**Flexible length for our 100 A busbar trunking**

**Who needs it, and why**
- Fitters run our straight trunking along walls and meet corners and columns that no stock elbow suits.
- They need a one-metre length of busbar trunking that bends by hand on site, then stays put for years.

**What it must do**
- Carry three phases and neutral at 100 A, 500 V, 50 Hz, plus protective earth, in 35 °C air.
- Turn a right angle either way, sideways only, at a centreline radius of 100 mm or less.
- Survive a 250 N pull along its length, and 8.2 N m against its tightest bend.
- Withstand 2.8 kA for 1 s, 14 kA peak and a 6 kV impulse, to IEC 61439-6.
- Reach IP55 when jointed, and IK08.
- Keep earth resistance under 0.1 ohm end to end.

**What it must fit**
- Length 1,000 ± 10 mm between tips when straight.
- Last 100 mm of each end: 92 x 27.5 mm outside, 3 mm corners.
- Live contacts: blades 4 x 16.1 mm at 15 mm pitch, neutral on top, 1 mm forward of mid-depth, tips 30 mm inside the end.
- Two M5 locking threads per end, 70 mm apart, 79 mm from the tip.
- It brings the joint for one end. The other end enters the next length's joint.
- The joint stays within 115 mm high and 55 mm deep, screws undone included.

**Fitting and service**
- One fitter plugs it in with 200 N at most and locks it from the front, with no loose parts.
- It cannot be plugged in upside down or back to front.
- Mass 2.3 kg at most, for work overhead.

**Business**
- 5,000 a year. A middle-priced product: cost matters, but safety comes first.
- We make trunking, with press and moulding shops. Assembly is by hand at benches, and this volume won't pay for an automatic line.

---

**What the currents and the fitter ask for**

A 100 A load in 25 mm² of copper is 4 A/mm². A fault of 2.8 kA makes it 112 A/mm², which warms copper at 70 °C by about 85 K in a second. With 16 mm² that would be about 250 K, and the steady loss would rise by 56%. I take 25 mm².

At 14 kA, two conductors 15 mm apart push each other with 2 x 10⁻⁷ x 14,000² / 0.015 = 2,600 N/m. They need support all along the bend.

A 6 kV impulse asks for 5.5 mm of air, and I allow 8 mm of creepage. The pull must never reach a crimp or a contact.

**A band that bends one way only**

A single corrugated tube would be one piece, but it stretches under a pull, has no firm stop and also bends on edge. I choose a chain of 50 ribbed links between two rigid ends. Its 51 hinges turn on upright pins.

The pitch is 15 mm. A 100 mm radius then needs 8.6 degrees a hinge. A 2.5 mm groove lets neighbouring ribs meet at about 10.7 degrees, so the stop comes at 7.5 / sin 5.35° = 80 mm. Nine hinges turn 96 degrees.

Steel links would need a sound earth across 51 hinges in series. Glass-filled flame-retardant nylon, PA6-GF30 V0, needs none. Each link's neck runs under the next rib, with about 0.8 mm of gap a side when straight.

The 250 N pull puts 125 N on each of two eyes. The 2.95 mm of wall ahead of the hole, 3 mm thick, shears at 125 / (2 x 2.95 x 3) = 7 MPa. At the stop, 8.2 N m acts 12.8 mm from the pin: 640 N, or 320 N a pin. Its cored 6.5 mm shank bends at about 21 MPa, before any peak in the root corner.

**Six cables in one row**

Solid bars would need sliding contacts at every hinge. Stranded cable is bought, insulated and unbroken from end to end.

Two rows of cables 5 mm off the hinge axis would each gain or lose 5 x π/2 = 8 mm in a right angle. One row on the axis barely changes length. So N, L1, L2 and L3 stand at 15 mm pitch between two 10 mm² earth cables, and a comb in every link holds them there. Each comb takes 2,600 x 0.015 = 39 N at peak current. Its ways are 2 mm larger than the cables and rounded, so they guide without gripping.

Silicone insulation suits the heat, but it is soft. Each core gets a shrunk-on polyolefin sheath, 9.5 mm across. Eight rubber grommets, one every sixth link, stop slack from gathering in one place.

**Sealing the cables instead of 51 hinges**

Making every hinge watertight would mean 51 moving seals. I let the ribs be armour that drains, and keep the weather out with the unbroken sheaths. An EPDM gland in each end squeezes the cables and the steel channel. The joint's sponge seals close round channel and gland.

**Steel ends that take the pull**

Each end is a 1 mm galvanised channel, riveted to a moulded cuff. A 3 mm steel earth bridge lies flush in its open front, keyed in the lips, and carries the M5 threads. A pull runs through pins, cuff, four rivets, lips and bridge into the joint. Even if the pillars carry none of it, the plate's edge bears on each lip step at 250 / (2 x 2.2 x 1) = 57 MPa.

The blades are pressed from 11 x 2 mm brass tube. One piece serves as crimp barrel and contact. They lie between a moulded base and block, whose partitions run the full depth.

**A joint that makes earth first**

Bolting four live conductors would need access to each. Here both lengths' blades push into four pairs of silver-plated copper jaws. Stainless springs press the jaws, so creeping plastic cannot loosen them.

Two bronze springs touch the next channel about 30 mm from home. The blades reach the jaws at 12 mm. The bolted earth runs through sleeve, bridge and two brass pillars to the channel, then along both earth cables.

One earth stud in each end is 20 mm long instead of 10. Upside down, it strikes a fence in the joint 19 mm from home. Back to front, the channel's web strikes the joint block.

The sleeve's face is sunk about 5 mm between two rails, and the screws stand that much less far out. Four captive M5 screws lock the joint. Undone, they spring back until their tips are 0.7 mm clear of the bore.

**Making 250,000 links a year**

- **Plastics.** Links and cuffs are injection moulded along the run, with slides for eyes and pin seats. That asks for 0.5 degrees of draft. The 510,000 hinge pins are moulded along their axis, so no seam lies on the journal. Blocks, base, lid and frames use moulds without slides.
- **Steel.** Channel and sleeve come from progressive dies; the 0.8 mm sleeve is closed by a laser-welded seam. Bridge and face plate are blanked. Earth seats are masked from paint.
- **Rubber.** Glands and sponge seals are moulded. Grommets are cut from sheet.
- **Strip.** Jaws and springs are formed on a multi-slide.
- **Bought.** Cables, earth lugs, pillars, studs, nuts, washers, rivets, O-rings and screws.

**Assembly that keeps pull off the crimps**

1. Crimp the left ends of the cables at the bench, draw them through the gland and finish that end.
2. String links, grommets and the second cuff over the bare cable ends. Weld in the pins and slide on the second gland.
3. Pull the band straight and tight, then trim and crimp the right ends. The hinges hold 51 x 0.1 = 5 mm of play each way, and this takes it out first.
4. Slide on the right-hand channel, lay the terminals in, then add block and bridge.
5. Load the joint block with jaws and springs and weld its lid. Stake it to sleeve and face plate, then snap on the frames with their seals.
6. Plug the sleeve on, screw it down and test the circuits.

**Check against the brief**

- **Length:** 1,002 mm as drawn, or 1,007 mm pulled tight. The 3 mm left is 0.06 mm a link for moulding and damp, so it isn't shown yet: the mould's pitch must be set from moist samples.
- **End section:** met. 92 x 27.5 mm with 3 mm corners. The rivet heads stand 1 mm proud, but lie 108 mm from the tip.
- **Blades and M5 threads:** met, as given. Blades 4 x 16.1 mm at 15 mm pitch, neutral on top, 1 mm forward, tips 30 mm inside; threads 70 mm apart, 79 mm from the tip.
- **Right angle, radius:** met. 96 degrees in nine hinges, at 80 mm.
- **Staying put:** to be tested. Only the set of the copper and the neighbouring lengths hold the curve.
- **250 N pull:** eyes and lip steps hold by calculation: 7 MPa against some 40 MPa in shear for moist nylon, and 57 MPa against 270 MPa for the sheet. The pins' welds and the riveted cuffs are to be tested.
- **8.2 N m at the stop:** to be tested, because of the pin's root corner. A fitter who levers with 100 N at 400 mm applies about five times as much and can break a pin. The instructions tell him to bend over the curve, not by the far end. A broken hinge leaves the pull to live cables, so before release pins and eyes must be thickened until they stand that lever too. That takes longer links, still within the 100 mm radius; all these sizes are to be worked out and tested, and will add mass.
- **100 A at 35 °C, 2.8 kA, 14 kA peak:** to be tested, with all four cores loaded.
- **6 kV:** clearance drawn with little to spare: 5.7 mm from blade to web, against 5.5 mm. Whether 0.2 mm covers the tolerances of blade, sheet and play must be worked out; if not, the web needs an insulating film behind the blades. Impulse to be tested.
- **Earth:** the cables give 0.0175 x 0.91 / 20 = 0.8 milliohm. The joints are to be tested.
- **IP55, IK08:** to be tested. The ribs themselves let water in, so the sheaths must satisfy the test house.
- **Joint size:** met. 103 mm high; 45 mm deep when locked, 49 mm with screws undone.
- **Plugging force:** estimated at 160 N, to be tested.
- **Locking from the front, no loose parts:** met.
- **Wrong insertion:** met, barred both ways.
- **Mass:** missed. 3.38 kg against 2.3 kg. The copper in the cables alone is about 0.96 kg; links and steel ends are the place to save. Aluminium for sleeve, face plate and channels would save only about 0.4 of the 1.08 kg too many, and lighter links can hardly give all the rest. So the length must be redesigned to 2.3 kg, thicker hinges included, before release. The model doesn't have these changes yet: it still shows the thinner pins and eyes, the shorter links and the 3.38 kg design.
- **Cost:** not costed; parts, tools and bench time must be priced before release. Stringing 50 links and welding 102 pins by hand is the main risk.

design.py (build123d, millimetres) builds the pieces and their assembly, and ends with product, the parts list, where each made piece names the folder of its shop programs. Its other words: bodies: what moves as one, the first standing still; joins: how the copies of a body hold; joints: a tree, each at 0 in the pose drawn; after: joints that move first; flexible: thin and springy; stops: copies that meet at the end of a range; springs: their two ends; order: each copy with the way it comes from, and how far; show: about six seconds of the product at work; stands: false if it is held, hung or bolted down; mounted: what a wall, door or bench holds; set: formed after fitting; comes_out: pulls right out; hosted: borne by the machine named in part_of; part_of: the larger machine; yearly: how many are made in a year; spec: the ratings, loads, sizes and flows of such a product; aside: pushed off its place meanwhile; tools: tool points with their payload; harnesses: wires and cables with their ends, holds and runs, cut to length. Part 1 of 2:

FILE: design.py
"""Flexible length of busbar trunking: 1 m, 3L + N + PE, 100 A, 500 V, with its joint sleeve."""
from math import copysign, cos, hypot, pi, radians, sin, tan

from build123d import *


HEIGHT, DEPTH, CORNER = 92, 27.5, 3  # mates with the range's straight lengths; IEC 61439-6 leaves the section to the maker
FRONT, BACK = -DEPTH / 2, DEPTH / 2
DRAFT, PLAY, ROUND = 0.5, 0.25, 0.4
SIDES = (1, -1)


def pair(x, z):
    return [(x, side * z) for side in SIDES]


def corners(x, z):
    return pair(x, z) + pair(-x, z)


# Conductors: N on top, then L1, L2, L3, between two earth cables
# Bare parts keep 5.5 of clearance and 8 of creepage, for 500 V and a 6 kV impulse. The run's breaker protects them.
WAY_PITCH = 15
WAYS = [WAY_PITCH * k for k in (1.5, 0.5, -0.5, -1.5)]
# Sheaths, glands and sleeve make one sealed skin round all that is live; the ribs are its armour.
CORE_D = 8.9  # 25 mm2 of fine tinned strands in halogen-free silicone for 180 C
CABLE_D = 9.5  # over its shrunk-on polyolefin sheath, which runs on through the glands as far as the pillars
EARTH_D, EARTH_Z = 5.7, 34.5  # 2 x 10 mm2 of fine tinned strands in XLPE
EARTH_RAKE = 9  # from the last groove, cuff and gland lead each earth cable outward, clear of its pillar
EARTH_TAIL = 43  # from the gland's middle to the lug: enough to lift it over the long stud
COMB_T, COMB_PLAY, COMB_R = 1.5, 2, 0.5  # a comb in each link keeps the cables on the neutral plane; its ways have round edges
GROMMET_T, GROMMET_R, GROMMET_GRIP, GROMMET_FIT = 3, 2, 0.5, 0.2  # six-way grommets, and their squeeze on the cables and in a link's neck

# Links
PITCH, GROOVE, WALL = 15, 2.5, 1.5
RIB = PITCH - GROOVE
NECK, NECK_WALL, NECK_DEPTH = 10, 1.2, 23  # stays under the next rib, too close for a 1 mm wire
FLARE, FLARE_L = 0.5, 3  # the mouth opens out to let the neck swing
PIVOT, EYE_D, EAR_R = 4, 6.7, 6.3  # hinge inside the mouth
PIN_D, PIN_CORE, PIN_HEAD, PIN_CONE = 6.5, 2, 8, 1.3  # welded flush into the rib on its cone
PIN_WALL, EYE_WALL = 3, 3  # top and bottom of rib and neck
PIN_L = PIN_WALL + PLAY + EYE_WALL
SWING = 10.7  # the ribs meet inside the bend
BOW = [9.7 * way for way in [0] * 7 + [-1] * 9 + [1] * 18 + [-1] * 9 + [0] * 8]  # turn at each hinge, round a column
LINKS = len(BOW) - 1
GROMMET_LINKS = range(4, LINKS, 6)  # the links that carry a grommet

# Both ends are alike but for the side of the long stud; x runs from the last groove to the tip
TIP, JOINT_X = 126, 127
CUFF_END, CUFF_WALL, CUFF_MOUTH, CUFF_COMB = 22, 2.75, 10.8, 2
RIVET_X, RIVET_Y, RIVET_Z, RIVET_D, RIVET_HOLE = 17.5, -5.5, 30, 3.2, 3.3  # two in the web and one in each flange
RIVET_GRIP, RIVET_PAD = 4, 7  # the cuff is thicker under each rivet
SHEET, CHANNEL_START, TONGUE_Y = 1, 13, -10.3
WEB = BACK - SHEET
LIP, KEY_LIP, GLAND_LIP, WIDE_END, LIP_FIT = 6.5, 4.5, 8.5, 66, 0.15  # the earth bridge is keyed in the wide lips
LIP_RAKE = 6  # leads each step of the lips into the sleeve
NOTCH_DEPTH, NOTCH_FLOOR, NOTCH_MOUTH = 20, 46, 80
WINDOW, WINDOW_X, WINDOW_Z = 7, 107, 37
GLAND_END = 33
GLAND_X = (CUFF_END + GLAND_END) / 2
TOOTH_L, TOOTH_T, TOOTH_H = 1.5, 2, 7
TOOTH_Z = HEIGHT / 2 - GLAND_LIP - PLAY - TOOTH_H
BEAD_H, BEAD_W, BEAD, GRIP = 2, 3, 0.5, 1  # the gland's bead, and its squeeze on channel and cables
BRIDGE_END, BRIDGE_H, BRIDGE_T = 53.2, 82.4, 3
BRIDGE_BEVEL, BRIDGE_BEVEL_L = 0.9, 2.5  # lifts the seal's lip
LIP_EDGE = [(CUFF_END, GLAND_LIP), (GLAND_END - LIP_FIT, GLAND_LIP), (GLAND_END - LIP_FIT, KEY_LIP), (BRIDGE_END + LIP_FIT, KEY_LIP),
            (BRIDGE_END + LIP_FIT, GLAND_LIP), (WIDE_END - LIP_RAKE / 2, GLAND_LIP), (WIDE_END + LIP_RAKE / 2, LIP), (TIP - LIP_RAKE, LIP), (TIP, CORNER + SHEET)]
POST_X, POST_Z, POST_HOLE, POST_HEAD, POST_SINK = 39, 32, 4.5, 9, 9.3
POST_THREAD, POST_AF, POST_L, POST_WASHER = 4, 8, 23, 0.5  # two brass pillars, worth 22 mm2 of copper, screwed down on the bare web
POST_SEAT = POST_AF / cos(pi / 6) + 0.2
BRIDGE_Y = WEB - POST_WASHER - POST_L  # the bridge's face is flush with the lips
LOCK_X, LOCK_Z = 47, 35  # the sleeve's screws
LOCK_D, LOCK_PITCH, LOCK_L, LOCK_WAIST, WAIST_D = 5, 0.8, 10, 5.5, 3.8  # ISO M5
LOCK_FLOAT, LOCK_SINK = 0.4, 5.3  # each screw floats in its retainer and finds the bridge's countersink
RETAINER_D, RETAINER_H, RETAINER_CAP, RETAINER_HOLE = 10, 5.5, 1.1, 6.8
COIL_D, COIL_WIRE, COIL_SEAT = 8.5, 0.5, 3.5  # each screw's spring, 11 long when free, with 3 active coils, in a groove of its retainer
LOCK_LIFT = LOCK_WAIST - RETAINER_CAP  # takes the screw's tip out of the sleeve's bore
STUD_X, STUD_Z, LUG_T, LUG_D, LUG_REACH, WASHER_T = 95, 35.5, 1.5, 6, 27, 0.6  # M5 earth studs, lugs to DIN 46235
LUG_AXIS = LUG_D / 2 + 0.1  # its barrel's height over the web
STUD_D, STUD_L, CODING_L = 5, 10, 20  # the stud beside N is longer and polarises the joint
CHANNEL_HOLES = [(pair(RIVET_X, RIVET_Z), RIVET_HOLE), (pair(POST_X, POST_Z), POST_THREAD), (pair(STUD_X, STUD_Z), STUD_D)]
BLOCK_END, BLOCK_H, BLOCK_R, BLOCK_WALL, SCALLOP, SCALLOP_D = 77, 73, 4, 2.5, 1.5, 10
BLOCK_FRONT = BRIDGE_Y + PLAY  # the bridge seats on the pillars, metal on metal
POCKET_X, POCKET_W, POCKET_H, POCKET_DEPTH = (62, 70), 6.5, 7, 1.2
TAIL_H, BASE_T, PARTITION = 64, 2, 2

# Blade terminal: a soft tube of 57 mm2, with a crimp barrel of 7 x 20 for 25 mm2 as in DIN 46235, its end pressed flat
TUBE_D, TUBE_WALL, TUBE_L, BLADE_L = 11, 2, 47, 14
TUBE_X, TUBE_Y = 49, -1
BARREL_L = TUBE_L - BLADE_L - 1.2 * TUBE_D
BLADE_T, BLADE_W = 2 * TUBE_WALL, pi * (TUBE_D - TUBE_WALL) / 2 + TUBE_WALL
BEVEL, BEVEL_L = 1, 5.5
SADDLE_T, SADDLE_X = 2.4, (TUBE_X, 67)  # on each side of the crimp
BLADE_LIFT = 5  # blades on their cables are bent so far forward while the saddles pass behind them

# Joint sleeve; x runs from the middle of the joint
SLEEVE_L, SLEEVE_H, SLEEVE_T, SLEEVE_BACK = 184, 99, 0.8, 16.5
RAIL_FRONT, RAIL_R, RECESS_H = -20, 6, 82
FACE_IN, SLIDE = FRONT, 0.4  # a channel slides in with this play, then the screws draw its bridge and lips onto the face
FACE = FACE_IN - SLEEVE_T
GUIDE_L, GUIDE_W, GUIDE_Z = 170, 3, 37  # two beads in the back carry the channels' webs
GUIDE_H = SLEEVE_BACK - SLEEVE_T - BACK - SLIDE
FRAME_X, FRAME_L, FRAME_WALL, FRAME_FLOOR, FRAME_FIT = 86, 13.5, 1.5, -16.5, 0.35
FRAME_BAR = 2.5  # added to the long sides, which back the seal
MOUTH_LEAD = 0.8
FRAME_TABS, TAB_L = [(24, 40), (2, 17), (-40, -7)], 2
BARB_X, BARB_L, BARB_W, BARB_H, BARB_Y, BARB_SPAN = 0.5, 3, 12, 0.7, -2, 20  # they clip the frames on
SEAL_L, SEAL_BITE, SQUEEZE, PAD_L, PAD_W = 8, 2, 1, 8, 17  # sponge, squeezed by 25 to 40% once a channel is in
PLATE_L, PLATE_H, PLATE_T = 142, 70, 1
RELIEF_L, RELIEF_H, FINGER_X, FINGER_W = 14, 6, 40, 3
PEG_X, PEG_Z, PEG_D, HEAD_D, HEAD_H = 51, 25, 4, 6, 2
CORD, RING_SEAT, RING_DEPTH = 1.5, 8, 1.15  # an O-ring seals each peg's hole
PEG_HOLE, BARB_SLOT = PEG_D + 0.5, (BARB_L + 0.5, BARB_W + 1)
SLEEVE_HOLES = [(corners(JOINT_X - LOCK_X, LOCK_Z), RETAINER_HOLE), (corners(PEG_X, PEG_Z), PEG_HOLE)]
SLOT_X = FRAME_X + BARB_X + BARB_L - BARB_SLOT[0] / 2  # the seal keeps each barb against its slot's outer edge
PEG_TAIL = HEAD_H * (3 * HEAD_D**2 + 4 * HEAD_H**2) / (6 * PEG_D**2)  # melts into the head

# Joint block: four pairs of sprung jaws, filmed with contact grease, bridge the blades of two lengths
JAW_T, JAW_W, JAW_R, JAW_FLAT, JAW_FLOAT = 1.5, 16.5, 2, 67, 0.4  # 50 mm2 a pair
JAW_RAMP, JAW_FLARE, JAW_IN, JAW_OUT = 4, 3.5, 12, 25  # lengths and angles beside the crest
CLIP_T, CLIP_W, CLIP_R = 0.6, 10, 2.4  # U spring over each end of a pair
CLIP_LEG, CLIP_TOE, CLIP_IN, CLIP_OUT = 6, 1.5, 8, 22  # lengths and angles of its legs
CLIP_X, CLIP_Y, CLIP_PRESS, CLIP_FREE = 27, -10.65, 0.3, 2  # its place and preload
CELL_L, CELL_H, CELL_WALL = 87, 57, 1.5
FLANGE_L, FLANGE_T, FLANGE_RAKE = 114, 2, 4
FLANGE_H = HEIGHT - 2 * (LIP + FRAME_FIT)  # the channels' lips run on its edges
FENCE_L, FENCE_Y = 16, 2  # beside L3; it bars the long stud of a length that is upside down
LID_Y, LID_T, LID_GROOVE, LID_FINGER, SLOT_H = 7.8, 2.6, 1.2, 6.3, BLADE_T + 1.4
RIDGE_W, RIDGE_H = 0.7, 0.6  # melts into a groove of the lid
LEAF_T, LEAF_W, LEAF_R, LEAF_FLAT, LEAF_Y = 0.8, 14, 2, 14, -3  # earth springs, on the bare inside of the flanges
LEAF_ARM, LEAF_TOE, LEAF_IN, LEAF_OUT, LEAF_FREE = 26, 15, 32, 20, 4.5  # lengths, angles and preload
LEAF_Z, LEAF_POST = CELL_H / 2 + CELL_WALL, 3.4
LEAF_LEGS = [(LEAF_IN, LEAF_ARM), (-LEAF_IN - LEAF_OUT, LEAF_TOE)]
JAW_LEGS = [(-JAW_IN, JAW_RAMP), (JAW_IN + JAW_OUT, JAW_FLARE)]
CLIP_LEGS = [(90 + CLIP_IN, CLIP_LEG), (-CLIP_IN - CLIP_OUT, CLIP_TOE)]
JAW_LIFT = (2 * JAW_R + JAW_T) * (1 - cos(radians(JAW_IN))) + JAW_RAMP * sin(radians(JAW_IN))
JAW_Z = BLADE_T / 2 + JAW_LIFT
CLIP_BACK = 2 * (JAW_Z + JAW_T - CLIP_PRESS + (2 * CLIP_R + CLIP_T) * (1 - cos(radians(CLIP_IN))) + CLIP_LEG * sin(radians(CLIP_IN)) - CLIP_R)
AXIS_Z = SLEEVE_H / 2 + FRAME_FIT + FRAME_WALL

LOW = (Align.CENTER, Align.CENTER, Align.MIN)
HIGH = (Align.CENTER, Align.CENTER, Align.MAX)


def across(x):
    """The plane across the run: sketch x is y, sketch y is z."""
    return Plane.YZ.offset(x)


def facing(y):
    """The plane that looks to the front: sketch x is x, sketch y is z."""
    return Plane.XZ.offset(-y)


def section(x, inset=0, depth=None):
    """The trunking's outline, made smaller by inset."""
    with BuildSketch(across(x)) as outline:
        RectangleRounded(depth or DEPTH - 2 * inset, HEIGHT - 2 * inset, max(CORNER - inset, 0.6))
    return outline.sketch


def panels(y, width, height, places, radius=0):
    """Rectangles that look to the front."""
    with BuildSketch(facing(y)) as outline:
        with Locations(places):
            RectangleRounded(width, height, radius) if radius else Rectangle(width, height)
    return outline.sketch


def discs(y, diameter, places):
    with BuildSketch(facing(y)) as outline:
        with Locations(places):
            Circle(diameter / 2)
    return outline.sketch


def way_holes(x, diameter, y=TUBE_Y):
    with BuildSketch(across(x)) as holes:
        with Locations([(y, z) for z in WAYS]):
            Circle(diameter / 2)
    return holes.sketch


def cable_ways(play, y=0, earth=EARTH_Z):
    """A hole for each of the six cables, larger than it by play"""
    with BuildSketch(across(0)) as holes:
        with Locations([(y, z) for z in WAYS]):
            Circle((CABLE_D + play) / 2)
        with Locations(pair(0, earth)):
            Circle((EARTH_D + play) / 2)
    return holes.sketch


def earth_height(x):
    return EARTH_Z + x * tan(radians(EARTH_RAKE))


def live_places(z):
    """Where the live cable at height z passes the middle of a gland, and where it enters its barrel."""
    return Pos(GLAND_X, TUBE_Y, z), Pos(TUBE_X, TUBE_Y, z)


def earth_places(z):
    """The same for an earth cable."""
    side = copysign(1, z)
    return Location((GLAND_X, 0, side * earth_height(GLAND_X)), (0, -side * EARTH_RAKE, 0)), Pos(STUD_X - LUG_REACH, WEB - LUG_AXIS, side * STUD_Z)


def hollow(outline, depth):
    """A drafted room with a rounded floor."""
    with BuildPart() as room:
        extrude(outline, depth, taper=DRAFT)
        fillet(room.edges().filter_by(lambda edge: edge.distance_to(outline) > abs(depth) / 2), ROUND)
    return room.part


def bent_strip(plane, thickness, radius, first, legs):
    """The edge of a symmetric strip: half a flat from the origin, then (turn, length) for each leg."""
    with BuildSketch(plane) as edge:
        with BuildLine():
            path = Line((0, 0), (first / 2, 0))
            for turn, length in legs:
                arc = JernArc(path @ 1, path % 1, radius + thickness / 2, turn)
                path = Line(arc @ 1, arc @ 1 + (arc % 1) * length)
            mirror(about=Plane.YZ)
        trace(line_width=thickness)
    return edge.sketch


def pin_seat(depth):
    with BuildPart() as seat:
        Cylinder(PIN_D / 2, depth, align=HIGH)
        Cone(PIN_D / 2, PIN_HEAD / 2, PIN_CONE, align=HIGH)
    return seat.part


def make_hinge_pin():
    with BuildPart() as pin:
        add(pin_seat(PIN_L))
        chamfer(pin.edges().sort_by(Axis.Z)[0], 0.3)
        with Locations((0, 0, -PIN_CORE)):
            Cylinder(PIN_CORE / 2, PIN_L, align=HIGH, mode=Mode.SUBTRACT)
    return pin.part


def pin_places(x):
    return [Location((x, 0, side * HEIGHT / 2), (90 - side * 90, 0, 0)) for side in SIDES]


def neck():
    """The half of a hinge that has the eyes, on a shoulder at x = 0."""
    eye = (GROOVE + PIVOT, 0)
    length = eye[0] + EAR_R
    with BuildPart() as part:
        extrude(section(0, PIN_WALL + PLAY, NECK_DEPTH), length + 1, taper=DRAFT)
        add(hollow(section(length + 1, PIN_L, NECK_DEPTH - 2 * NECK_WALL), -length - 1), mode=Mode.SUBTRACT)
        with BuildSketch():
            Rectangle(2 * NECK, DEPTH)
            with Locations(eye):
                Ellipse(EAR_R, NECK_DEPTH / 2 - NECK_WALL)
                Circle(EYE_D / 2, mode=Mode.SUBTRACT)
        extrude(amount=HEIGHT, both=True, mode=Mode.INTERSECT)
    return part.part


def with_mouth(body, x, depth):
    """The half of a hinge that takes the pins, sunk into the body's face at x."""
    throat = section(x + FLARE_L, PIN_WALL + 0.03, DEPTH - 2 * WALL)
    with BuildPart() as part:
        add(body)
        loft([section(x, PIN_WALL, DEPTH - 2 * (WALL - FLARE)), throat], mode=Mode.SUBTRACT)
        add(hollow(throat, depth - FLARE_L), mode=Mode.SUBTRACT)
        with BuildSketch(Plane.XY.offset(HEIGHT / 2 - PIN_WALL), Plane.XY.offset(-HEIGHT / 2)):
            with Locations((x + PIVOT, 0)):
                Circle(EAR_R)
            split(bisect_by=across(x), keep=Keep.BOTTOM)
        extrude(amount=PIN_WALL)
        with Locations(pin_places(x + PIVOT)):
            add(pin_seat(PIN_L), mode=Mode.SUBTRACT)
    return part.part


def with_comb(body, y=0, earth=EARTH_Z):
    """Six ways through the body's cross wall, rounded on both sides"""
    with BuildPart() as part:
        add(body)
        extrude(cable_ways(COMB_PLAY, y, earth), CUFF_END, mode=Mode.SUBTRACT)
        fillet(part.edges(Select.LAST).filter_by(GeomType.CIRCLE), COMB_R)
    return part.part


def make_link():
    with BuildPart() as link:
        extrude(section(0), RIB, taper=DRAFT)
        fillet(link.faces().sort_by(Axis.X)[-1].edges(), ROUND)
        with Locations((RIB, 0)):
            add(neck())
    return with_comb(with_mouth(link.part, 0, RIB - COMB_T))


def cuff(floor):
    """The long last rib, hollow down to its comb at floor, with a rebate for the channel."""
    with BuildPart() as part:
        extrude(section(GROOVE / 2), CUFF_END - GROOVE / 2, taper=DRAFT)
        with BuildSketch(across(CHANNEL_START)):
            with Locations((TONGUE_Y, 0)):
                Rectangle(DEPTH, HEIGHT, align=(Align.MIN, Align.CENTER))
        extrude(amount=CUFF_END, taper=-DRAFT, mode=Mode.SUBTRACT)
        extrude(section(CHANNEL_START, SHEET), CUFF_END - CHANNEL_START, taper=DRAFT)
        add(hollow(section(CUFF_END, CUFF_WALL), floor - CUFF_END), mode=Mode.SUBTRACT)
        with BuildSketch(across(floor)):
            with Locations(pair(BACK - CUFF_WALL, RIVET_Z)):
                Rectangle(2 * (RIVET_GRIP - CUFF_WALL), RIVET_PAD)
            with Locations(pair(RIVET_Y, HEIGHT / 2 - CUFF_WALL)):
                Rectangle(RIVET_PAD, 2 * (RIVET_GRIP - CUFF_WALL))
        extrude(amount=CUFF_END - floor, taper=DRAFT)
        extrude(discs(BACK, RIVET_HOLE, pair(RIVET_X, RIVET_Z)), 2 * CUFF_WALL, mode=Mode.SUBTRACT)
        with Locations((RIVET_X, RIVET_Y)):
            Hole(RIVET_HOLE / 2)
        with Locations((CUFF_END, FRONT + PLAY, TOOTH_Z)):  # keys the gland
            Box(TOOTH_L, TOOTH_T, TOOTH_H, align=Align.MIN)
    return part.part


def make_pin_cuff():
    """The male end: its neck enters the first link."""
    floor = GROOVE / 2 + CUFF_COMB
    with BuildPart() as part:
        add(cuff(floor))
        with Locations(Location((GROOVE / 2, 0, 0), (0, 180, 0))):
            add(neck())
    return with_comb(part.part, TUBE_Y / 2, earth_height(floor))


def make_eye_cuff():
    """The female end: its mouth takes the last link."""
    floor = GROOVE / 2 + CUFF_MOUTH + CUFF_COMB
    return with_comb(with_mouth(cuff(floor), GROOVE / 2, CUFF_MOUTH), TUBE_Y / 2, earth_height(floor))


def make_channel():
    with BuildPart() as channel:
        extrude(section(CHANNEL_START), TIP - CHANNEL_START)
        extrude(section(0, SHEET), TIP, mode=Mode.SUBTRACT)
        extrude(panels(TONGUE_Y, CUFF_END, HEIGHT, [(CUFF_END / 2, 0)]), DEPTH, mode=Mode.SUBTRACT)
        with BuildSketch(facing(0)):  # open front
            Polygon(*[(x, side * (lip - HEIGHT / 2)) for side in SIDES for x, lip in LIP_EDGE[::side]], align=None)
        extrude(amount=DEPTH, mode=Mode.SUBTRACT)
        with Locations((RIVET_X, RIVET_Y)):
            Hole(RIVET_HOLE / 2)
        with BuildSketch(facing(BACK)):
            Polygon(*pair(TIP - NOTCH_DEPTH, NOTCH_FLOOR / 2), *pair(TIP, -NOTCH_MOUTH / 2), align=None)
            with Locations(pair(WINDOW_X, WINDOW_Z)):
                RectangleRounded(WINDOW, WINDOW, 1)
            for places, diameter in CHANNEL_HOLES:
                with Locations(places):
                    Circle(diameter / 2)
        extrude(amount=SHEET, mode=Mode.SUBTRACT)
    return channel.part


def make_gland():
    """Plugs the channel and grips the cables' sheaths; the sleeve's seal bears on its front."""
    length = GLAND_END - CUFF_END
    with BuildPart() as gland:
        extrude(section(0, SHEET - BEAD + BEAD_H), length)
        extrude(panels(FRONT, length, HEIGHT - 2 * (GLAND_LIP - BEAD), [(length / 2, 0)]), -DEPTH / 2)
        extrude(section((length - BEAD_W) / 2, SHEET - BEAD), BEAD_W)
        with Locations((0, FRONT, TOOTH_Z)):
            Box(TOOTH_L, TOOTH_T + PLAY, TOOTH_H + 1, align=Align.MIN, mode=Mode.SUBTRACT)
        extrude(way_holes(0, CABLE_D - GRIP), length, mode=Mode.SUBTRACT)
        with Locations([Pos(-CUFF_END, 0, 0) * earth_places(side)[0] for side in SIDES]):
            Cylinder((EARTH_D - GRIP) / 2, 2 * length, rotation=(0, 90, 0), mode=Mode.SUBTRACT)
    return gland.part


def make_comb_grommet():
    """Pressed into a link's neck, it grips all six cables, so that they neither creep along the band nor chafe in the combs"""
    with BuildPart() as grommet:
        with BuildSketch(across(0)):
            RectangleRounded(NECK_DEPTH - 2 * NECK_WALL + GROMMET_FIT, HEIGHT - 2 * PIN_L + GROMMET_FIT, GROMMET_R)
        extrude(amount=GROMMET_T)
        extrude(cable_ways(-GROMMET_GRIP), GROMMET_T, mode=Mode.SUBTRACT)
    return grommet.part


def terminal_seats(y, width):
    """Two saddles for each terminal, on a floor at y; a shoulder in the first closes round the core and takes the push of plugging in"""
    way = 1 if y > TUBE_Y else -1
    with BuildPart() as seats:
        extrude(panels(y, SADDLE_T, width, [(x, z) for x in SADDLE_X for z in WAYS]), y - TUBE_Y - 2 * way, taper=DRAFT)
        extrude(way_holes(TUBE_X, TUBE_D), TUBE_L, mode=Mode.SUBTRACT)
        extrude(way_holes(0, CORE_D + 0.1), TUBE_X, mode=Mode.SUBTRACT)
    return seats.part


def terminal_cheeks(y):
    """They fit each terminal's taper, so that it neither turns nor pulls out"""
    height = y - TUBE_Y - TUBE_D / 2
    with BuildPart() as cheeks:
        extrude(panels(y, SADDLE_T, 4 * WAY_PITCH, [(BLOCK_END - SADDLE_T / 2, 0)]), height, taper=DRAFT)
        with BuildSketch(facing(y)):
            with Locations([(TUBE_X, z) for z in WAYS]):
                Polygon(*pair(BARREL_L, TUBE_D / 2), *pair(TUBE_L - BLADE_L, -BLADE_T / 2), align=None)
        extrude(amount=height, taper=-DRAFT, mode=Mode.SUBTRACT)
    return cheeks.part


def make_terminal_block():
    floor = BLOCK_FRONT + BLOCK_WALL
    start, length = BRIDGE_END + PLAY, BLOCK_END - GLAND_END
    head = [((start + BLOCK_END) / 2, 0)]
    with BuildPart() as block:
        with BuildSketch(facing(floor)):
            with Locations(head):
                RectangleRounded(BLOCK_END - start, BLOCK_H, BLOCK_R)
            with Locations((GLAND_END + length / 2, 0)):
                Rectangle(length, TAIL_H)
        extrude(amount=BLOCK_WALL, taper=DRAFT)
        extrude(discs(floor, POST_SEAT, pair(POST_X, POST_Z)), BLOCK_WALL, mode=Mode.SUBTRACT)
        extrude(discs(floor, SCALLOP_D, [(BLOCK_END + SCALLOP_D / 2 - SCALLOP, z) for z in WAYS]), BLOCK_WALL, mode=Mode.SUBTRACT)
        for z in range(-2, 3):  # partitions; the outer two stop short of the pillars
            x = POST_X + POST_SEAT / 2 + PARTITION if abs(z) == 2 else GLAND_END
            extrude(panels(floor, BLOCK_END - x, PARTITION, [((x + BLOCK_END) / 2, z * WAY_PITCH)]), floor - WEB + BASE_T, taper=DRAFT)
        add(terminal_seats(floor, WAY_PITCH - 1))
        add(terminal_cheeks(floor))
        pockets = [(x, z * WAY_PITCH) for x in POCKET_X for z in (-1, 0, 1)] + pair(POCKET_X[1], 2 * WAY_PITCH)
        extrude(panels(BLOCK_FRONT, POCKET_W, POCKET_H, pockets, 1), -POCKET_DEPTH, mode=Mode.SUBTRACT)
    return block.part


def make_terminal_base():
    with BuildPart() as base:
        extrude(panels(WEB - BASE_T, BLOCK_END - GLAND_END, TAIL_H, [((GLAND_END + BLOCK_END) / 2, 0)], 1), -BASE_T, taper=DRAFT)
        extrude(discs(WEB, POST_SEAT, pair(POST_X, POST_Z)), BASE_T, mode=Mode.SUBTRACT)
        add(terminal_seats(WEB - BASE_T, TUBE_D + 1))
    return base.part


def make_terminal():
    flat = TUBE_L - BLADE_L
    with BuildPart() as terminal:
        with BuildSketch(across(flat)):
            SlotOverall(BLADE_W, BLADE_T)
        extrude(amount=BLADE_L)
        for wall, mode in ((0, Mode.ADD), (TUBE_WALL, Mode.SUBTRACT)):
            with BuildSketch(across(BARREL_L)) as round_end:
                SlotOverall(TUBE_D - 2 * wall, TUBE_D - 2 * wall - 0.02)  # the blade's flats run out at the barrel
            with BuildSketch(across(flat)):
                SlotOverall(BLADE_W - 2 * wall, max(BLADE_T - 2 * wall, 0.1))
            loft(mode=mode)
            extrude(round_end.sketch, -BARREL_L, mode=mode)
        with BuildSketch(facing(0).shift_origin((TUBE_L, 0, 0))):  # lead-in
            Polygon((0, BLADE_T / 2 - BEVEL), (0, BLADE_T / 2 + BEVEL), (-2 * BEVEL_L, BLADE_T / 2 + BEVEL), align=None)
            mirror(about=Plane.XZ)
        extrude(amount=BLADE_W, both=True, mode=Mode.SUBTRACT)
    return terminal.part


def make_earth_bridge():
    """Keeps the terminal block in, and takes the sleeve's screws, its pull and its earth current."""
    with BuildPart() as bridge:
        with BuildSketch():
            with Locations(((GLAND_END + BRIDGE_END) / 2, 0)):
                RectangleRounded(BRIDGE_END - GLAND_END, BRIDGE_H, 1.5)
        extrude(amount=BRIDGE_T)
        with BuildSketch(facing(0).shift_origin((BRIDGE_END, 0, BRIDGE_T))):  # lead-in, between the lips
            Polygon((0, 0), (-BRIDGE_BEVEL_L, 0), (0, -BRIDGE_BEVEL), align=None)
        extrude(amount=HEIGHT / 2 - GLAND_LIP, both=True, mode=Mode.SUBTRACT)
        with Locations((0, 0, BRIDGE_T)):
            with Locations(pair(POST_X, POST_Z)):
                CounterSinkHole(POST_HOLE / 2, POST_SINK / 2, counter_sink_angle=90)
            with Locations(pair(LOCK_X, LOCK_Z)):
                CounterSinkHole(LOCK_D / 2, LOCK_SINK / 2, counter_sink_angle=90)
    return bridge.part


def sleeve_section(x, grow=0, floor=FACE):
    """The sleeve's outline, two round rails beside a sunk face, made larger by grow."""
    with BuildSketch(across(x)) as outline:
        with Locations(((SLEEVE_BACK + RAIL_FRONT) / 2, 0)):
            RectangleRounded(SLEEVE_BACK - RAIL_FRONT + 2 * grow, SLEEVE_H + 2 * grow, RAIL_R + grow)
        with Locations((floor - grow, 0)):
            Rectangle(DEPTH, RECESS_H - 2 * grow, align=(Align.MAX, Align.CENTER), mode=Mode.SUBTRACT)
        for level, radius in ((0, min(2 * SLEEVE_T + grow, 2)), (1, max(SLEEVE_T - grow, 0.5))):
            step = outline.vertices().filter_by(lambda v: abs(abs(v.Y) - RECESS_H / 2 + grow) < 0.01)
            fillet(step.group_by(Axis.X)[level], radius)
    return outline.sketch


def make_sleeve():
    """A folded tube, welded along the back."""
    with BuildPart() as sleeve:
        extrude(sleeve_section(0), SLEEVE_L / 2, both=True)
        extrude(sleeve_section(0, -SLEEVE_T), SLEEVE_L / 2, both=True, mode=Mode.SUBTRACT)
        for y, mode in ((BACK + SLIDE, Mode.ADD), (BACK + SLIDE + SLEEVE_T, Mode.SUBTRACT)):
            extrude(panels(y + GUIDE_H, GUIDE_L + 2 * GUIDE_H, GUIDE_W + 2 * GUIDE_H, pair(0, GUIDE_Z), 1 + GUIDE_H), GUIDE_H, taper=45, mode=mode)
        for places, diameter in SLEEVE_HOLES:
            extrude(discs(FACE_IN, diameter, places), SLEEVE_T, mode=Mode.SUBTRACT)
        with Locations([(side * SLOT_X, BARB_Y) for side in SIDES]):
            Box(*BARB_SLOT, SLEEVE_H, mode=Mode.SUBTRACT)
    return sleeve.part


def barb_windows():
    """The room behind an end frame's two barbs; the wall springs over this span."""
    with BuildPart() as windows:
        with BuildSketch(across(BARB_X + BARB_L)):
            with Locations((BARB_Y, 0)):
                Rectangle(BARB_SPAN, SLEEVE_H + 2 * FRAME_FIT)
        extrude(amount=FRAME_L, taper=-DRAFT)
    return windows.part


def make_end_frame():
    """An unbroken ring, which keeps the seal pressed on the channel."""
    top = SLEEVE_H / 2 + FRAME_FIT
    with BuildPart() as frame:
        extrude(sleeve_section(0, FRAME_FIT + FRAME_WALL, FRAME_FLOOR), FRAME_L, taper=DRAFT)
        fillet(frame.faces().sort_by(Axis.X)[-1].edges(), 1.5)
        with BuildSketch(across(0)):
            with Locations(((SLEEVE_BACK + FRAME_FLOOR) / 2, 0)):
                RectangleRounded(SLEEVE_BACK - FRAME_FLOOR + 2 * (FRAME_FIT + FRAME_WALL + FRAME_BAR), RECESS_H, 1)
        extrude(amount=FRAME_L - FRAME_WALL / 2, taper=DRAFT)
        with BuildSketch(facing(FRAME_FLOOR - FRAME_FIT - FRAME_BAR - FRAME_WALL / 2)):  # thumb pad
            Ellipse(7, 5)
            split(bisect_by=Plane.YZ)
        extrude(amount=FRAME_WALL)
        extrude(sleeve_section(0, FRAME_FIT, FRAME_FLOOR), FRAME_L - FRAME_WALL, taper=DRAFT, mode=Mode.SUBTRACT)
        extrude(Pos(0, SLIDE / 2, 0) * section(0, -FRAME_FIT), FRAME_L, mode=Mode.SUBTRACT)  # the mouth takes the 92 x 27.5 section
        chamfer(frame.faces().sort_by(Axis.X)[-1].inner_wires()[0].edges(), MOUTH_LEAD)
        with BuildSketch(across(FRAME_L)):  # tabs that lead the next channel in
            for low, high in FRAME_TABS:
                with Locations((BACK + SLIDE / 2 + FRAME_FIT + MOUTH_LEAD, low)):
                    Rectangle(FRAME_WALL, high - low, align=Align.MIN)
        extrude(amount=TAB_L, taper=8)
        with BuildSketch(facing(BARB_Y)):
            Polygon((BARB_X, top), (BARB_X + BARB_L, top - FRAME_FIT - BARB_H), (BARB_X + BARB_L, top), align=None)
            mirror(about=Plane.XZ)
        extrude(amount=BARB_W / 2, both=True)
        add(barb_windows(), mode=Mode.SUBTRACT)
    return frame.part


def seal_relief():
    """The front lip ends with the gland, so that no sponge lies between the earth bridge and the sleeve."""
    land = JOINT_X - GLAND_END - SLEEVE_L / 2 + SEAL_BITE
    with BuildPart() as relief:
        with BuildSketch():
            Polygon((0, FACE_IN), (land - SQUEEZE, FACE_IN), (land + SQUEEZE, FACE_IN + 2 * SQUEEZE), (0, FACE_IN + 2 * SQUEEZE), align=None)
        extrude(amount=RECESS_H / 2 + 2 * SLEEVE_T, both=True)
    return relief.part


def make_sleeve_seal():
    """A sponge ring, at its free size. The sleeve's end bites into it, and two pads shut the barbs' slots."""
    with BuildPart() as seal:
        extrude(sleeve_section(0, FRAME_FIT + SQUEEZE, FRAME_FLOOR), SEAL_L)
        with Locations((0, BARB_Y)):
            Box(PAD_L - SEAL_BITE, PAD_W, SLEEVE_H - SLEEVE_T, align=(Align.MAX, Align.CENTER, Align.CENTER))
        with BuildSketch(across(SEAL_L)) as bore:
            Rectangle(DEPTH - 2 * SQUEEZE, HEIGHT - 2 * SQUEEZE)
            for side, radius in ((0, CORNER + 1.5), (-1, CORNER)):  # fuller under the rails
                fillet(bore.vertices().group_by(Axis.X)[side], radius - SQUEEZE)
        extrude(amount=-SEAL_L - PAD_L, mode=Mode.SUBTRACT)
        chamfer(seal.faces().sort_by(Axis.X)[-1].inner_wires()[0].edges(), 2 * SQUEEZE)  # lead-in
        add(seal_relief(), mode=Mode.SUBTRACT)
    return seal.part


def make_face_plate():
    with BuildPart() as plate:
        with BuildSketch():
            Polygon(*pair(0, PLATE_H / 2), (PLATE_L / 2 - RELIEF_L, -PLATE_H / 2), *pair(PLATE_L / 2, RELIEF_H - PLATE_H / 2), (PLATE_L / 2 - RELIEF_L, PLATE_H / 2), align=None)
            with Locations((FINGER_X, 0)):  # fingers centre it between the rails
                RectangleRounded(FINGER_W, RECESS_H - 2 * SLEEVE_T, 1)
            mirror(about=Plane.YZ)
            with Locations(corners(PEG_X, PEG_Z)):
                Circle(PEG_HOLE / 2, mode=Mode.SUBTRACT)
        extrude(amount=PLATE_T)
    return plate.part


def cells(y, inset=0):
    """The four rooms for the jaws."""
    with BuildSketch(facing(y)) as rooms:
        Rectangle(CELL_L - 2 * inset, CELL_H - 2 * inset)
        with GridLocations(0, WAY_PITCH, 1, 3):
            Rectangle(CELL_L, PARTITION + 2 * inset, mode=Mode.SUBTRACT)
    return rooms.sketch


def melt_ridges(welded=True):
    """On the long walls and the partitions: pointed as moulded, square once welded."""
    rim = LID_Y + LID_GROOVE
    with BuildPart() as ridges:
        with BuildSketch(across(0)):
            with Locations((rim, 0), *pair(rim, WAY_PITCH), *pair(rim, (CELL_H + CELL_WALL) / 2)):
                Polygon(*pair(0, RIDGE_W / 2), *(pair(RIDGE_H / 2, -RIDGE_W / 2) if welded else [(RIDGE_H, 0)]), align=None)
        extrude(amount=CELL_L / 2 + 1, both=True)
    return ridges.part


def make_joint_block(staked=True):
    floor, rim, plate = FACE_IN + FLANGE_T, LID_Y + LID_GROOVE, FACE - PLATE_T
    middle, ledge = [(0, 0)], TUBE_Y - JAW_W / 2
    guide, home = FLANGE_L / 2 - 2 * FLANGE_RAKE, JOINT_X - BLOCK_END
    stops = [side * (CLIP_X + k * (CLIP_W / 2 + 1.2)) for k in (-1, 1) for side in SIDES]
    with BuildPart() as block:
        with BuildSketch(facing(floor)):
            ends = pair(FLANGE_L / 2, FLANGE_RAKE - FLANGE_H / 2)
            Polygon(*pair(0, FLANGE_H / 2), (guide, -FLANGE_H / 2), *ends, (guide, FLANGE_H / 2), align=None)
            mirror(about=Plane.YZ)
        extrude(amount=FLANGE_T, taper=DRAFT)
        extrude(panels(floor, CELL_L + 2 * CELL_WALL, CELL_H + 2 * CELL_WALL, middle, 1), floor - rim, taper=DRAFT)
        barriers = [(0, k * WAY_PITCH) for k in (-1, 0, 1)]  # they part the bare blades, and stop each length with its screw holes in line
        extrude(panels(floor, 2 * home, PARTITION, barriers), floor - rim, taper=DRAFT)
        fences = [(side * (home - 1 - FENCE_L / 2), -STUD_Z) for side in SIDES]  # only the short stud passes
        extrude(panels(floor, FENCE_L, SADDLE_T, fences), floor - FENCE_Y, taper=DRAFT)
        posts = corners(LEAF_FLAT / 2, LEAF_Z + LEAF_T + LEAF_R)  # in the earth springs' bends
        extrude(discs(floor, LEAF_POST, posts), floor - LEAF_Y, taper=DRAFT)
        extrude(panels(floor, CELL_WALL, 2 * LEAF_R, corners(LEAF_FLAT / 2, LEAF_Z + 1)), floor - LEAF_Y + LEAF_W / 2, taper=DRAFT)  # their ledges
        add(hollow(cells(rim), rim - floor), mode=Mode.SUBTRACT)
        extrude(panels(floor, CELL_WALL, CELL_H + 1, [(x, 0) for x in stops]), floor - ledge, taper=DRAFT)  # ledges beside the springs
        slots = [(side * CELL_L / 2, z) for side in SIDES for z in WAYS]  # through end walls and outer ledges, with room for the blades' play
        extrude(panels(rim, 2 * BLADE_L, SLOT_H, slots), rim - CLIP_Y - CLIP_T / 2, taper=DRAFT, mode=Mode.SUBTRACT)
        extrude(panels(floor, CELL_WALL, CELL_H + 1, [(side * CLIP_X, 0) for side in SIDES]), floor - CLIP_Y + CLIP_T / 2, taper=DRAFT)  # their seats
        spacers = [(x, z) for x in stops[:2] for z in WAYS]  # they keep empty jaws open
        extrude(panels(floor, CELL_WALL + 0.4, 2 * (JAW_Z - JAW_FLOAT), spacers), floor - TUBE_Y - JAW_W / 4, taper=DRAFT)
        extrude(discs(FACE_IN, RING_SEAT, corners(PEG_X, PEG_Z)), -RING_DEPTH, mode=Mode.SUBTRACT)
        extrude(discs(floor, PEG_D, corners(PEG_X, PEG_Z)), floor - plate + (0 if staked else PEG_TAIL))
        if staked:
            with Locations(facing(plate)), Locations(corners(PEG_X, PEG_Z)):
                add(dome(HEAD_D, HEAD_H))
        else:
            chamfer(block.edges().group_by(Axis.Y)[0], 0.6)
        add(melt_ridges(staked))
    return block.part


def make_joint_lid():
    """Its pads enter the cells, so that the creepage path goes round each partition."""
    with BuildPart() as lid:
        extrude(panels(LID_Y + LID_GROOVE, CELL_L + 2 * CELL_WALL, CELL_H + 2 * CELL_WALL, [(0, 0)], 1), LID_GROOVE - LID_T, taper=DRAFT)
        extrude(cells(LID_Y + LID_GROOVE, 0.1), LID_GROOVE, taper=DRAFT)
        chamfer(lid.edges().filter_by(Axis.Z).group_by(Axis.Y)[0], 1)  # leads the blades' edges in
        reach = JAW_Z + JAW_T + JAW_FLOAT + CELL_WALL / 2
        fingers = [place for way in WAYS[:2] for place in corners(CLIP_X, way - reach)]  # they keep the springs on their seats
        extrude(panels(LID_Y, CLIP_W / 2, CELL_WALL, fingers), LID_FINGER, taper=DRAFT)
        seam = LID_Y + LID_GROOVE
        extrude(panels(seam, LEAF_FLAT / 2, 2 * (LEAF_Z + 2), [(0, 0)]), LID_GROOVE - LID_T, taper=DRAFT)  # two more keep the earth springs in
        extrude(panels(seam, CLIP_W / 2, CELL_WALL, pair(0, LEAF_Z + 0.9)), seam - LEAF_Y - LEAF_W / 2 - PLAY, taper=DRAFT)
        add(melt_ridges(), mode=Mode.SUBTRACT)
    return lid.part


def make_jaw():
    """It bears on each blade with a crest, behind a flared lead-in."""
    with BuildPart() as jaw:
        extrude(bent_strip(Plane.XZ, JAW_T, JAW_R, JAW_FLAT, JAW_LEGS), JAW_W / 2, both=True)
    return jaw.part


def make_jaw_spring():
    with BuildPart() as spring:
        extrude(bent_strip(Plane.XZ, CLIP_T, CLIP_R, CLIP_BACK, CLIP_LEGS), CLIP_W / 2, both=True)
    return spring.part


def make_earth_spring():
    """It meets a channel long before the blades meet the jaws, and leaves it last."""
    with BuildPart() as spring:
        extrude(bent_strip(Plane.XZ, LEAF_T, LEAF_R, LEAF_FLAT, LEAF_LEGS), LEAF_W / 2, both=True)
    return spring.part


def dome(diameter, height):
    radius = (diameter**2 / 4 + height**2) / (2 * height)
    with BuildPart() as head:
        with Locations((0, 0, height - radius)):
            Sphere(radius)
        split(bisect_by=Plane.XY)
    return head.part


def make_rivet():
    """Blind rivet, as set."""
    with BuildPart() as rivet:
        add(dome(2 * RIVET_D, 1))
        Cylinder(RIVET_D / 2, RIVET_GRIP + 0.1, align=HIGH)
        with Locations((0, 0, -RIVET_GRIP)):
            Cylinder(0.75 * RIVET_D, 2, align=HIGH)
        Hole(0.8)
    return rivet.part


def hexagon(flats, length, thread):
    """A nut or a pillar, tapped through."""
    with BuildPart() as part:
        with BuildSketch():
            RegularPolygon(flats / 2, 6, major_radius=False)
        extrude(amount=length)
        Hole(thread / 2)
    return part.part


def make_stud(thread, length):
    with BuildPart() as stud:
        Cylinder(thread / 2, length, align=LOW)
        chamfer(stud.edges().sort_by(Axis.Z)[-1], 0.12 * thread)
    return stud.part


def make_earth_lug():
    with BuildPart() as lug:
        with BuildSketch():
            with Locations((-5.5, 0)):
                RectangleRounded(25, 9, 3)
        extrude(amount=LUG_T)
        with BuildSketch(across(-LUG_REACH)):
            with Locations((0, LUG_AXIS)):
                Circle(LUG_D / 2)
                Circle(4.5 / 2, mode=Mode.SUBTRACT)
        extrude(amount=10)
        Hole(5.3 / 2)
    return lug.part


def make_toothed_washer(thread, thickness):
    with BuildPart() as washer:
        Cylinder(thread, thickness, align=LOW)
        Hole((thread + 0.3) / 2)
    return washer.part


def make_peg_ring():
    with BuildPart() as ring:
        Torus((PEG_D + CORD) / 2, CORD / 2)
    return ring.part


def make_bridge_screw():
    with BuildPart() as screw:
        Cylinder(POST_THREAD / 2, 10, align=HIGH)
        Cone(POST_THREAD / 2, POST_HEAD / 2, 2.5, align=HIGH)
        with BuildSketch():
            RegularPolygon(2.5 / 2, 6, major_radius=False)
        extrude(amount=-1.8, mode=Mode.SUBTRACT)
    return screw.part


def make_screw_spring(length, play=0):
    with BuildPart() as spring:
        Cylinder(COIL_D / 2 + play, length, align=LOW)
        Hole(COIL_D / 2 - COIL_WIRE - play)
    return spring.part


def make_screw_retainer():
    """The fixed part of a captive screw. The whole thread draws back into it; its seals, under head and shoulder, are left undrawn"""
    with BuildPart() as retainer:
        Cylinder(RETAINER_D / 2, RETAINER_H, align=LOW)
        Cylinder(RETAINER_HOLE / 2, SLEEVE_T, align=HIGH)
        with Locations((0, 0, RETAINER_H - RETAINER_CAP)):
            Cylinder(LOCK_D / 2 + LOCK_FLOAT, LOCK_L, align=HIGH, mode=Mode.SUBTRACT)
        Hole(WAIST_D / 2 + LOCK_FLOAT)
        with Locations((0, 0, RETAINER_H - COIL_SEAT)):
            add(make_screw_spring(COIL_SEAT, 0.15), mode=Mode.SUBTRACT)
    return retainer.part


def make_captive_screw():
    """Undone, as at the free mouth, it springs out until its tip is clear of the sleeve's bore."""
    with BuildPart() as screw:
        Cylinder(9.5 / 2, 3.7, align=LOW)
        fillet(screw.edges().sort_by(Axis.Z)[-1], 2)
        Cylinder(WAIST_D / 2, LOCK_WAIST, align=HIGH)
        with Locations((0, 0, -LOCK_WAIST)):
            Cylinder(LOCK_D / 2, LOCK_L - LOCK_WAIST, align=HIGH)
        chamfer(screw.edges().sort_by(Axis.Z)[0], 0.6)
        with Locations((0, 0, 3.7)):
            Box(5, 1, 4, mode=Mode.SUBTRACT)
            Box(1, 5, 4, mode=Mode.SUBTRACT)
    return screw.part


# Places
LEFT = Location((0, 0, AXIS_Z), (0, 180, 0))
HINGES = [Location((GROOVE / 2 + PIVOT, 0, AXIS_Z), (0, 0, BOW[0]))]
for turn in BOW[1:]:
    HINGES.append(HINGES[-1] * Location((PITCH, 0, 0), (0, 0, turn)))
RIGHT = HINGES[-1] * Pos(-GROOVE / 2 - PIVOT, 0, 0)
ENDS = (LEFT, RIGHT)
RIBS = [hinge * Pos(-PIVOT, 0, 0) for hinge in HINGES[:-1]]
JOINT = Pos(-JOINT_X, 0, AXIS_Z)
MOUTHS = [JOINT * Rot(0, 180, 0), JOINT]
FORWARD = Rot(90, 0, 0)
RIVETS = [Location((RIVET_X, y, side * z), (turn, 0, 0)) for side in SIDES
          for y, z, turn in ((BACK, RIVET_Z, -90), (RIVET_Y, HEIGHT / 2, 90 - side * 90))]


def on_ends(x, y, z):
    return [end * Pos(x, y, side * z) * FORWARD for end in ENDS for side in SIDES]


def on_face(y, x=JOINT_X - LOCK_X, z=LOCK_Z):
    return [JOINT * Pos(along, y, up) * FORWARD for along, up in corners(x, z)]

STUDS = sorted(on_ends(STUD_X, BACK, STUD_Z), key=lambda place: place.position.Z > AXIS_Z)  # the two beside L3, then the two beside N
COILS = on_face(FACE - RETAINER_H + COIL_SEAT)

if __name__ == "__main__":
    link, pin, channel, gland, terminal = make_link(), make_hinge_pin(), make_channel(), make_gland(), make_terminal()
    block, base, bridge, grommet = make_terminal_block(), make_terminal_base(), make_earth_bridge(), make_comb_grommet()
    frame, seal, jaw, spring, leaf = make_end_frame(), make_sleeve_seal(), make_jaw(), make_jaw_spring(), make_earth_spring()
    pillar, pillar_stud, pillar_washer = hexagon(POST_AF, POST_L, POST_THREAD), make_stud(POST_THREAD, STUD_L), make_toothed_washer(POST_THREAD, POST_WASHER)
    stud, coding_stud, lug = make_stud(STUD_D, STUD_L), make_stud(STUD_D, CODING_L), make_earth_lug()
    washer, nut, rivet, ring = make_toothed_washer(STUD_D, WASHER_T), hexagon(8, 4.7, STUD_D), make_rivet(), make_peg_ring()
    bridge_screw, retainer, captive_screw = make_bridge_screw(), make_screw_retainer(), make_captive_screw()
    assembly = Compound(children=[
        *[place * link for place in RIBS],  # Link
        *[hinge * place * pin for place in pin_places(0) for hinge in HINGES],  # Hinge pin
        LEFT * make_pin_cuff(),  # Pin cuff-1
        RIGHT * make_eye_cuff(),  # Eye cuff-1
        *[end * channel for end in ENDS],  # Channel
        *[end * Pos(CUFF_END, 0, 0) * gland for end in ENDS],  # Gland
        *[RIBS[k - 1] * Pos(RIB, 0, 0) * grommet for k in GROMMET_LINKS],  # Comb grommet
        *[end * base for end in ENDS],  # Terminal base
        *[end * block for end in ENDS],  # Terminal block
        *[end * Pos(0, BRIDGE_Y, 0) * FORWARD * bridge for end in ENDS],  # Earth bridge
        *[LEFT * Pos(TUBE_X, TUBE_Y, -z) * Rot(180, 0, 0) * terminal for z in WAYS],  # Terminal
        *[RIGHT * Pos(TUBE_X, TUBE_Y, z) * terminal for z in WAYS],  # Terminal
        *[end * place * rivet for end in ENDS for place in RIVETS],  # Rivet
        *[place * pillar_stud for place in on_ends(POST_X, BACK, POST_Z)],  # Pillar stud
        *[place * pillar_washer for place in on_ends(POST_X, WEB, POST_Z)],  # Pillar washer
        *[place * pillar for place in on_ends(POST_X, WEB - POST_WASHER, POST_Z)],  # Pillar
        *[place * bridge_screw for place in on_ends(POST_X, FACE_IN + (POST_SINK - POST_HEAD) / 2, POST_Z)],  # Bridge screw
        *[place * stud for place in STUDS[:2]],  # Earth stud
        *[place * coding_stud for place in STUDS[2:]],  # Coding stud
        *[place * lug for place in on_ends(STUD_X, WEB, STUD_Z)],  # Earth lug
        *[place * washer for place in on_ends(STUD_X, WEB - LUG_T, STUD_Z)],  # Toothed washer
        *[place * nut for place in on_ends(STUD_X, WEB - LUG_T - WASHER_T, STUD_Z)],  # Earth nut
        JOINT * make_sleeve(),  # Sleeve-1
        *[mouth * Pos(FRAME_X, 0, 0) * frame for mouth in MOUTHS],  # End frame
        *[mouth * Pos(SLEEVE_L / 2 - SEAL_BITE, 0, 0) * seal for mouth in MOUTHS],  # Sleeve seal
        JOINT * Pos(0, FACE, 0) * FORWARD * make_face_plate(),  # Face plate-1
        JOINT * make_joint_block(),  # Joint block-1
        JOINT * make_joint_lid(),  # Joint lid-1
        *[JOINT * Pos(0, TUBE_Y, z) * Rot(a, 0, 0) * Pos(0, 0, JAW_Z + JAW_T / 2) * jaw for z in WAYS for a in (0, 180)],  # Jaw
        *[JOINT * Pos(side * CLIP_X, CLIP_Y, z) * Rot(-90, 0, 90) * spring for z in WAYS for side in SIDES],  # Jaw spring
        *[JOINT * Pos(0, LEAF_Y, 0) * Rot(a, 0, 0) * Pos(0, 0, LEAF_Z + LEAF_T / 2) * leaf for a in (0, 180)],  # Earth spring
        *[place * ring for place in on_face(FACE_IN + RING_DEPTH / 2, PEG_X, PEG_Z)],  # Peg ring
        *[place * retainer for place in on_face(FACE)],  # Screw retainer
        *[place * captive_screw for place in on_face(FACE - RETAINER_H)[:2]],  # Sleeve screw
        *[place * captive_screw for place in on_face(FACE - RETAINER_H - LOCK_LIFT)[2:]],  # Captive screw
        *[place * make_screw_spring(COIL_SEAT) for place in COILS[:2]],  # Sleeve screw spring
        *[place * make_screw_spring(COIL_SEAT + LOCK_LIFT) for place in COILS[2:]],  # Captive screw spring
    ])


def copies(name, first, count=2):
    return [f"{name}-{first + k}" for k in range(count)]


def point(place, x=0, y=0, z=0):
    return [round(v, 3) for v in (place * Pos(x, y, z)).position]


def heading(place, x=1, y=0, z=0):
    return [round(v, 5) for v in (place * Pos(x, y, z)).position - place.position]


def put(names, way, travel):
    return {"put": names, "from": way, "travel": travel}


def harness(name, wire, z, places, tail, ends, **cover):
    """One cable at height z in the combs, gripped by both glands and by each grommet where it seats on its comb.
    Its lengths are those of the straight band: bending only shortens its way, by 0.04 a hinge."""
    (bore_1, mouth_1), (bore_2, mouth_2) = places(-z), places(z)
    lead = hypot(GLAND_X, bore_2.position.Z - z)
    holds = [("Gland-1", LEFT * bore_1, -lead),  # copy, place, and how far along the band
             *[(copy, RIBS[k - 1] * Pos(RIB, 0, z), k * PITCH - GROOVE / 2) for copy, k in GROMMETS.items()],
             ("Gland-2", RIGHT * bore_2, LINKS * PITCH + lead)]
    via, last = ["left"], -lead - tail
    for copy, _, along in holds:
        via, last = [*via, round(along - last, 2), copy], along
    return {"name": name, "after": "Terminal-1",
            "ends": {"left": {**ends[0], "at": point(LEFT * mouth_1), "out": heading(LEFT, -1)},
                     "right": {**ends[1], "at": point(RIGHT * mouth_2), "out": heading(RIGHT, -1), "fitted_in_place": True}},
            "holds": {copy: {"by": copy, "at": point(place), "along": heading(place)} for copy, place, _ in holds},
            "runs": [{"via": [*via, tail, "right"], **cover}],
            "wires": [[name.split()[0], "left.1", "right.1", *wire]]}


def live_cable(way, net, colour):
    ends = [{"on": f"Terminal base-{n}", "drawn": f"Terminal-{way + 4 * n - 4}", "by": "crimped blade", "amps": AMPS, "mm2": 25, "after": step}
            for n, step in ((1, "Terminal-1"), (2, "@channel 2"))]
    return harness(net, [f"25 mm2 silicone 600 V {colour}", AMPS], WAYS[way - 1], live_places, TUBE_X - GLAND_X, ends, cover=f"{colour} shrink")


def earth_cable(name, side, stud, lugs):
    ends = [{"on": f"{stud}-{n}", "drawn": f"Earth lug-{k}", "by": "ring M5", "after": f"Earth lug-{k}"} for n, k in enumerate(lugs, 1)]
    return harness(name, ["10 mm2 flex XLPE 600 V green-yellow"], side * EARTH_Z, earth_places, EARTH_TAIL, ends)


def studs(n):
    return [*copies("Pillar stud", 2 * n - 1), f"Earth stud-{n}", f"Coding stud-{n}"]


def end_steps(n):
    """Fits end n to its cuff."""
    k, out, blades = 2 * n - 1, heading(ENDS[n - 1]), copies("Terminal", 4 * n - 3, 4)
    if n == 1:  # the cables, crimped at this end on the bench, are drawn through the gland, bare end first, until the barrels meet their shoulders
        cabling = [put(["@channel 1"], out, 25), put(blades, out, TIP - TUBE_X)]
    else:  # they are trimmed to the band pulled tight, so that the hinges take any pull, and crimped from front and back before the channel is in the way
        held = {blade: [0, -BLADE_LIFT, round(-z / WAYS[0])] for blade, z in zip(blades, WAYS)}  # the outer two give way to the pillars
        cabling = [put(blades, out, 20), {**put(["@channel 2"], out, TIP - CHANNEL_START), "aside": held}]  # the lugs pass the pillars on edge
    return [
        put([f"Gland-{n}"], out, 10),
        {"group": f"channel {n}", "steps": [
            {"put": [f"Channel-{n}"]},
            put(studs(n), BEHIND, 30),
            *[put(copies(name, k), BEFORE, 30) for name in ("Pillar washer", "Pillar")],
            put([f"Terminal base-{n}"], BEFORE, 30)]},
        *cabling,
        *[put([copy], heading(ENDS[n - 1] * place, 0, 0, 1), 10) for copy, place in zip(copies("Rivet", 4 * n - 3, 4), RIVETS)],
        *[{"put": copies(name, k), "path": [[0, under - CODING_L, 0], heading(ENDS[n - 1], 60)]}
          for name, under in (("Earth lug", 0), ("Toothed washer", LUG_T), ("Earth nut", LUG_T + WASHER_T))],  # the lugs come on their cables
        put([f"Terminal block-{n}"], BEFORE, 30),
        put([f"Earth bridge-{n}"], BEFORE, 10),
        put(copies("Bridge screw", k), BEFORE, 15)]


def strung(k):
    """Member k of the chain, and its grommet if it has one."""
    return [CHAIN[k], *[copy for copy, link in GROMMETS.items() if link == k]]


def shaped(turns, seconds):
    return {"move": {f"bend {k + 1}": turn - now for k, (turn, now) in enumerate(zip(turns, BOW))}, "seconds": seconds}


BEFORE, BEHIND = [0, -1, 0], [0, 1, 0]
BODIES = ["left end", *[f"link {k + 1}" for k in range(LINKS)], "right end"]
CHAIN = ["Pin cuff-1", *copies("Link", 1, LINKS), "Eye cuff-1"]
GROMMETS = {f"Comb grommet-{n}": k for n, k in enumerate(GROMMET_LINKS, 1)}
ELBOW = [0] * 21 + [-10] * 9 + [0] * (LINKS - 29)
PINS = [copies("Hinge pin", first, len(HINGES)) for first in (1, len(HINGES) + 1)]  # upper, lower
UNLOCKED, UNPLUGGED = {f"lock {n}": round(360 * LOCK_LIFT / LOCK_PITCH) for n in (1, 2)}, 110
CAPTIVE = {"bought": "captive panel screw M5, flare-in, floating, sealed, spring-ejected", "material": "steel", "finish": "zinc steel"}
COIL = {**CAPTIVE, "material": "stainless steel 304", "finish": "stainless steel"}
LOCK_THREAD = [{"male": True, "d": LOCK_D, "pitch": LOCK_PITCH, "from": [0, 0, -LOCK_WAIST], "to": [0, 0, -LOCK_L]}]
WHITE, PAINT, BLACK = "#e9e8e4 plastic", "#e9e8e4 paint", "#1c1f22 plastic"
AMPS, CORES = 100, [("N", "blue"), ("L1", "brown"), ("L2", "black"), ("L3", "grey")]  # colours to IEC 60445

product = {
    "name": "Flexible busbar trunking length, 1 m, 100 A",
    "yearly": 5000,
    "part_of": "busbar trunking run",
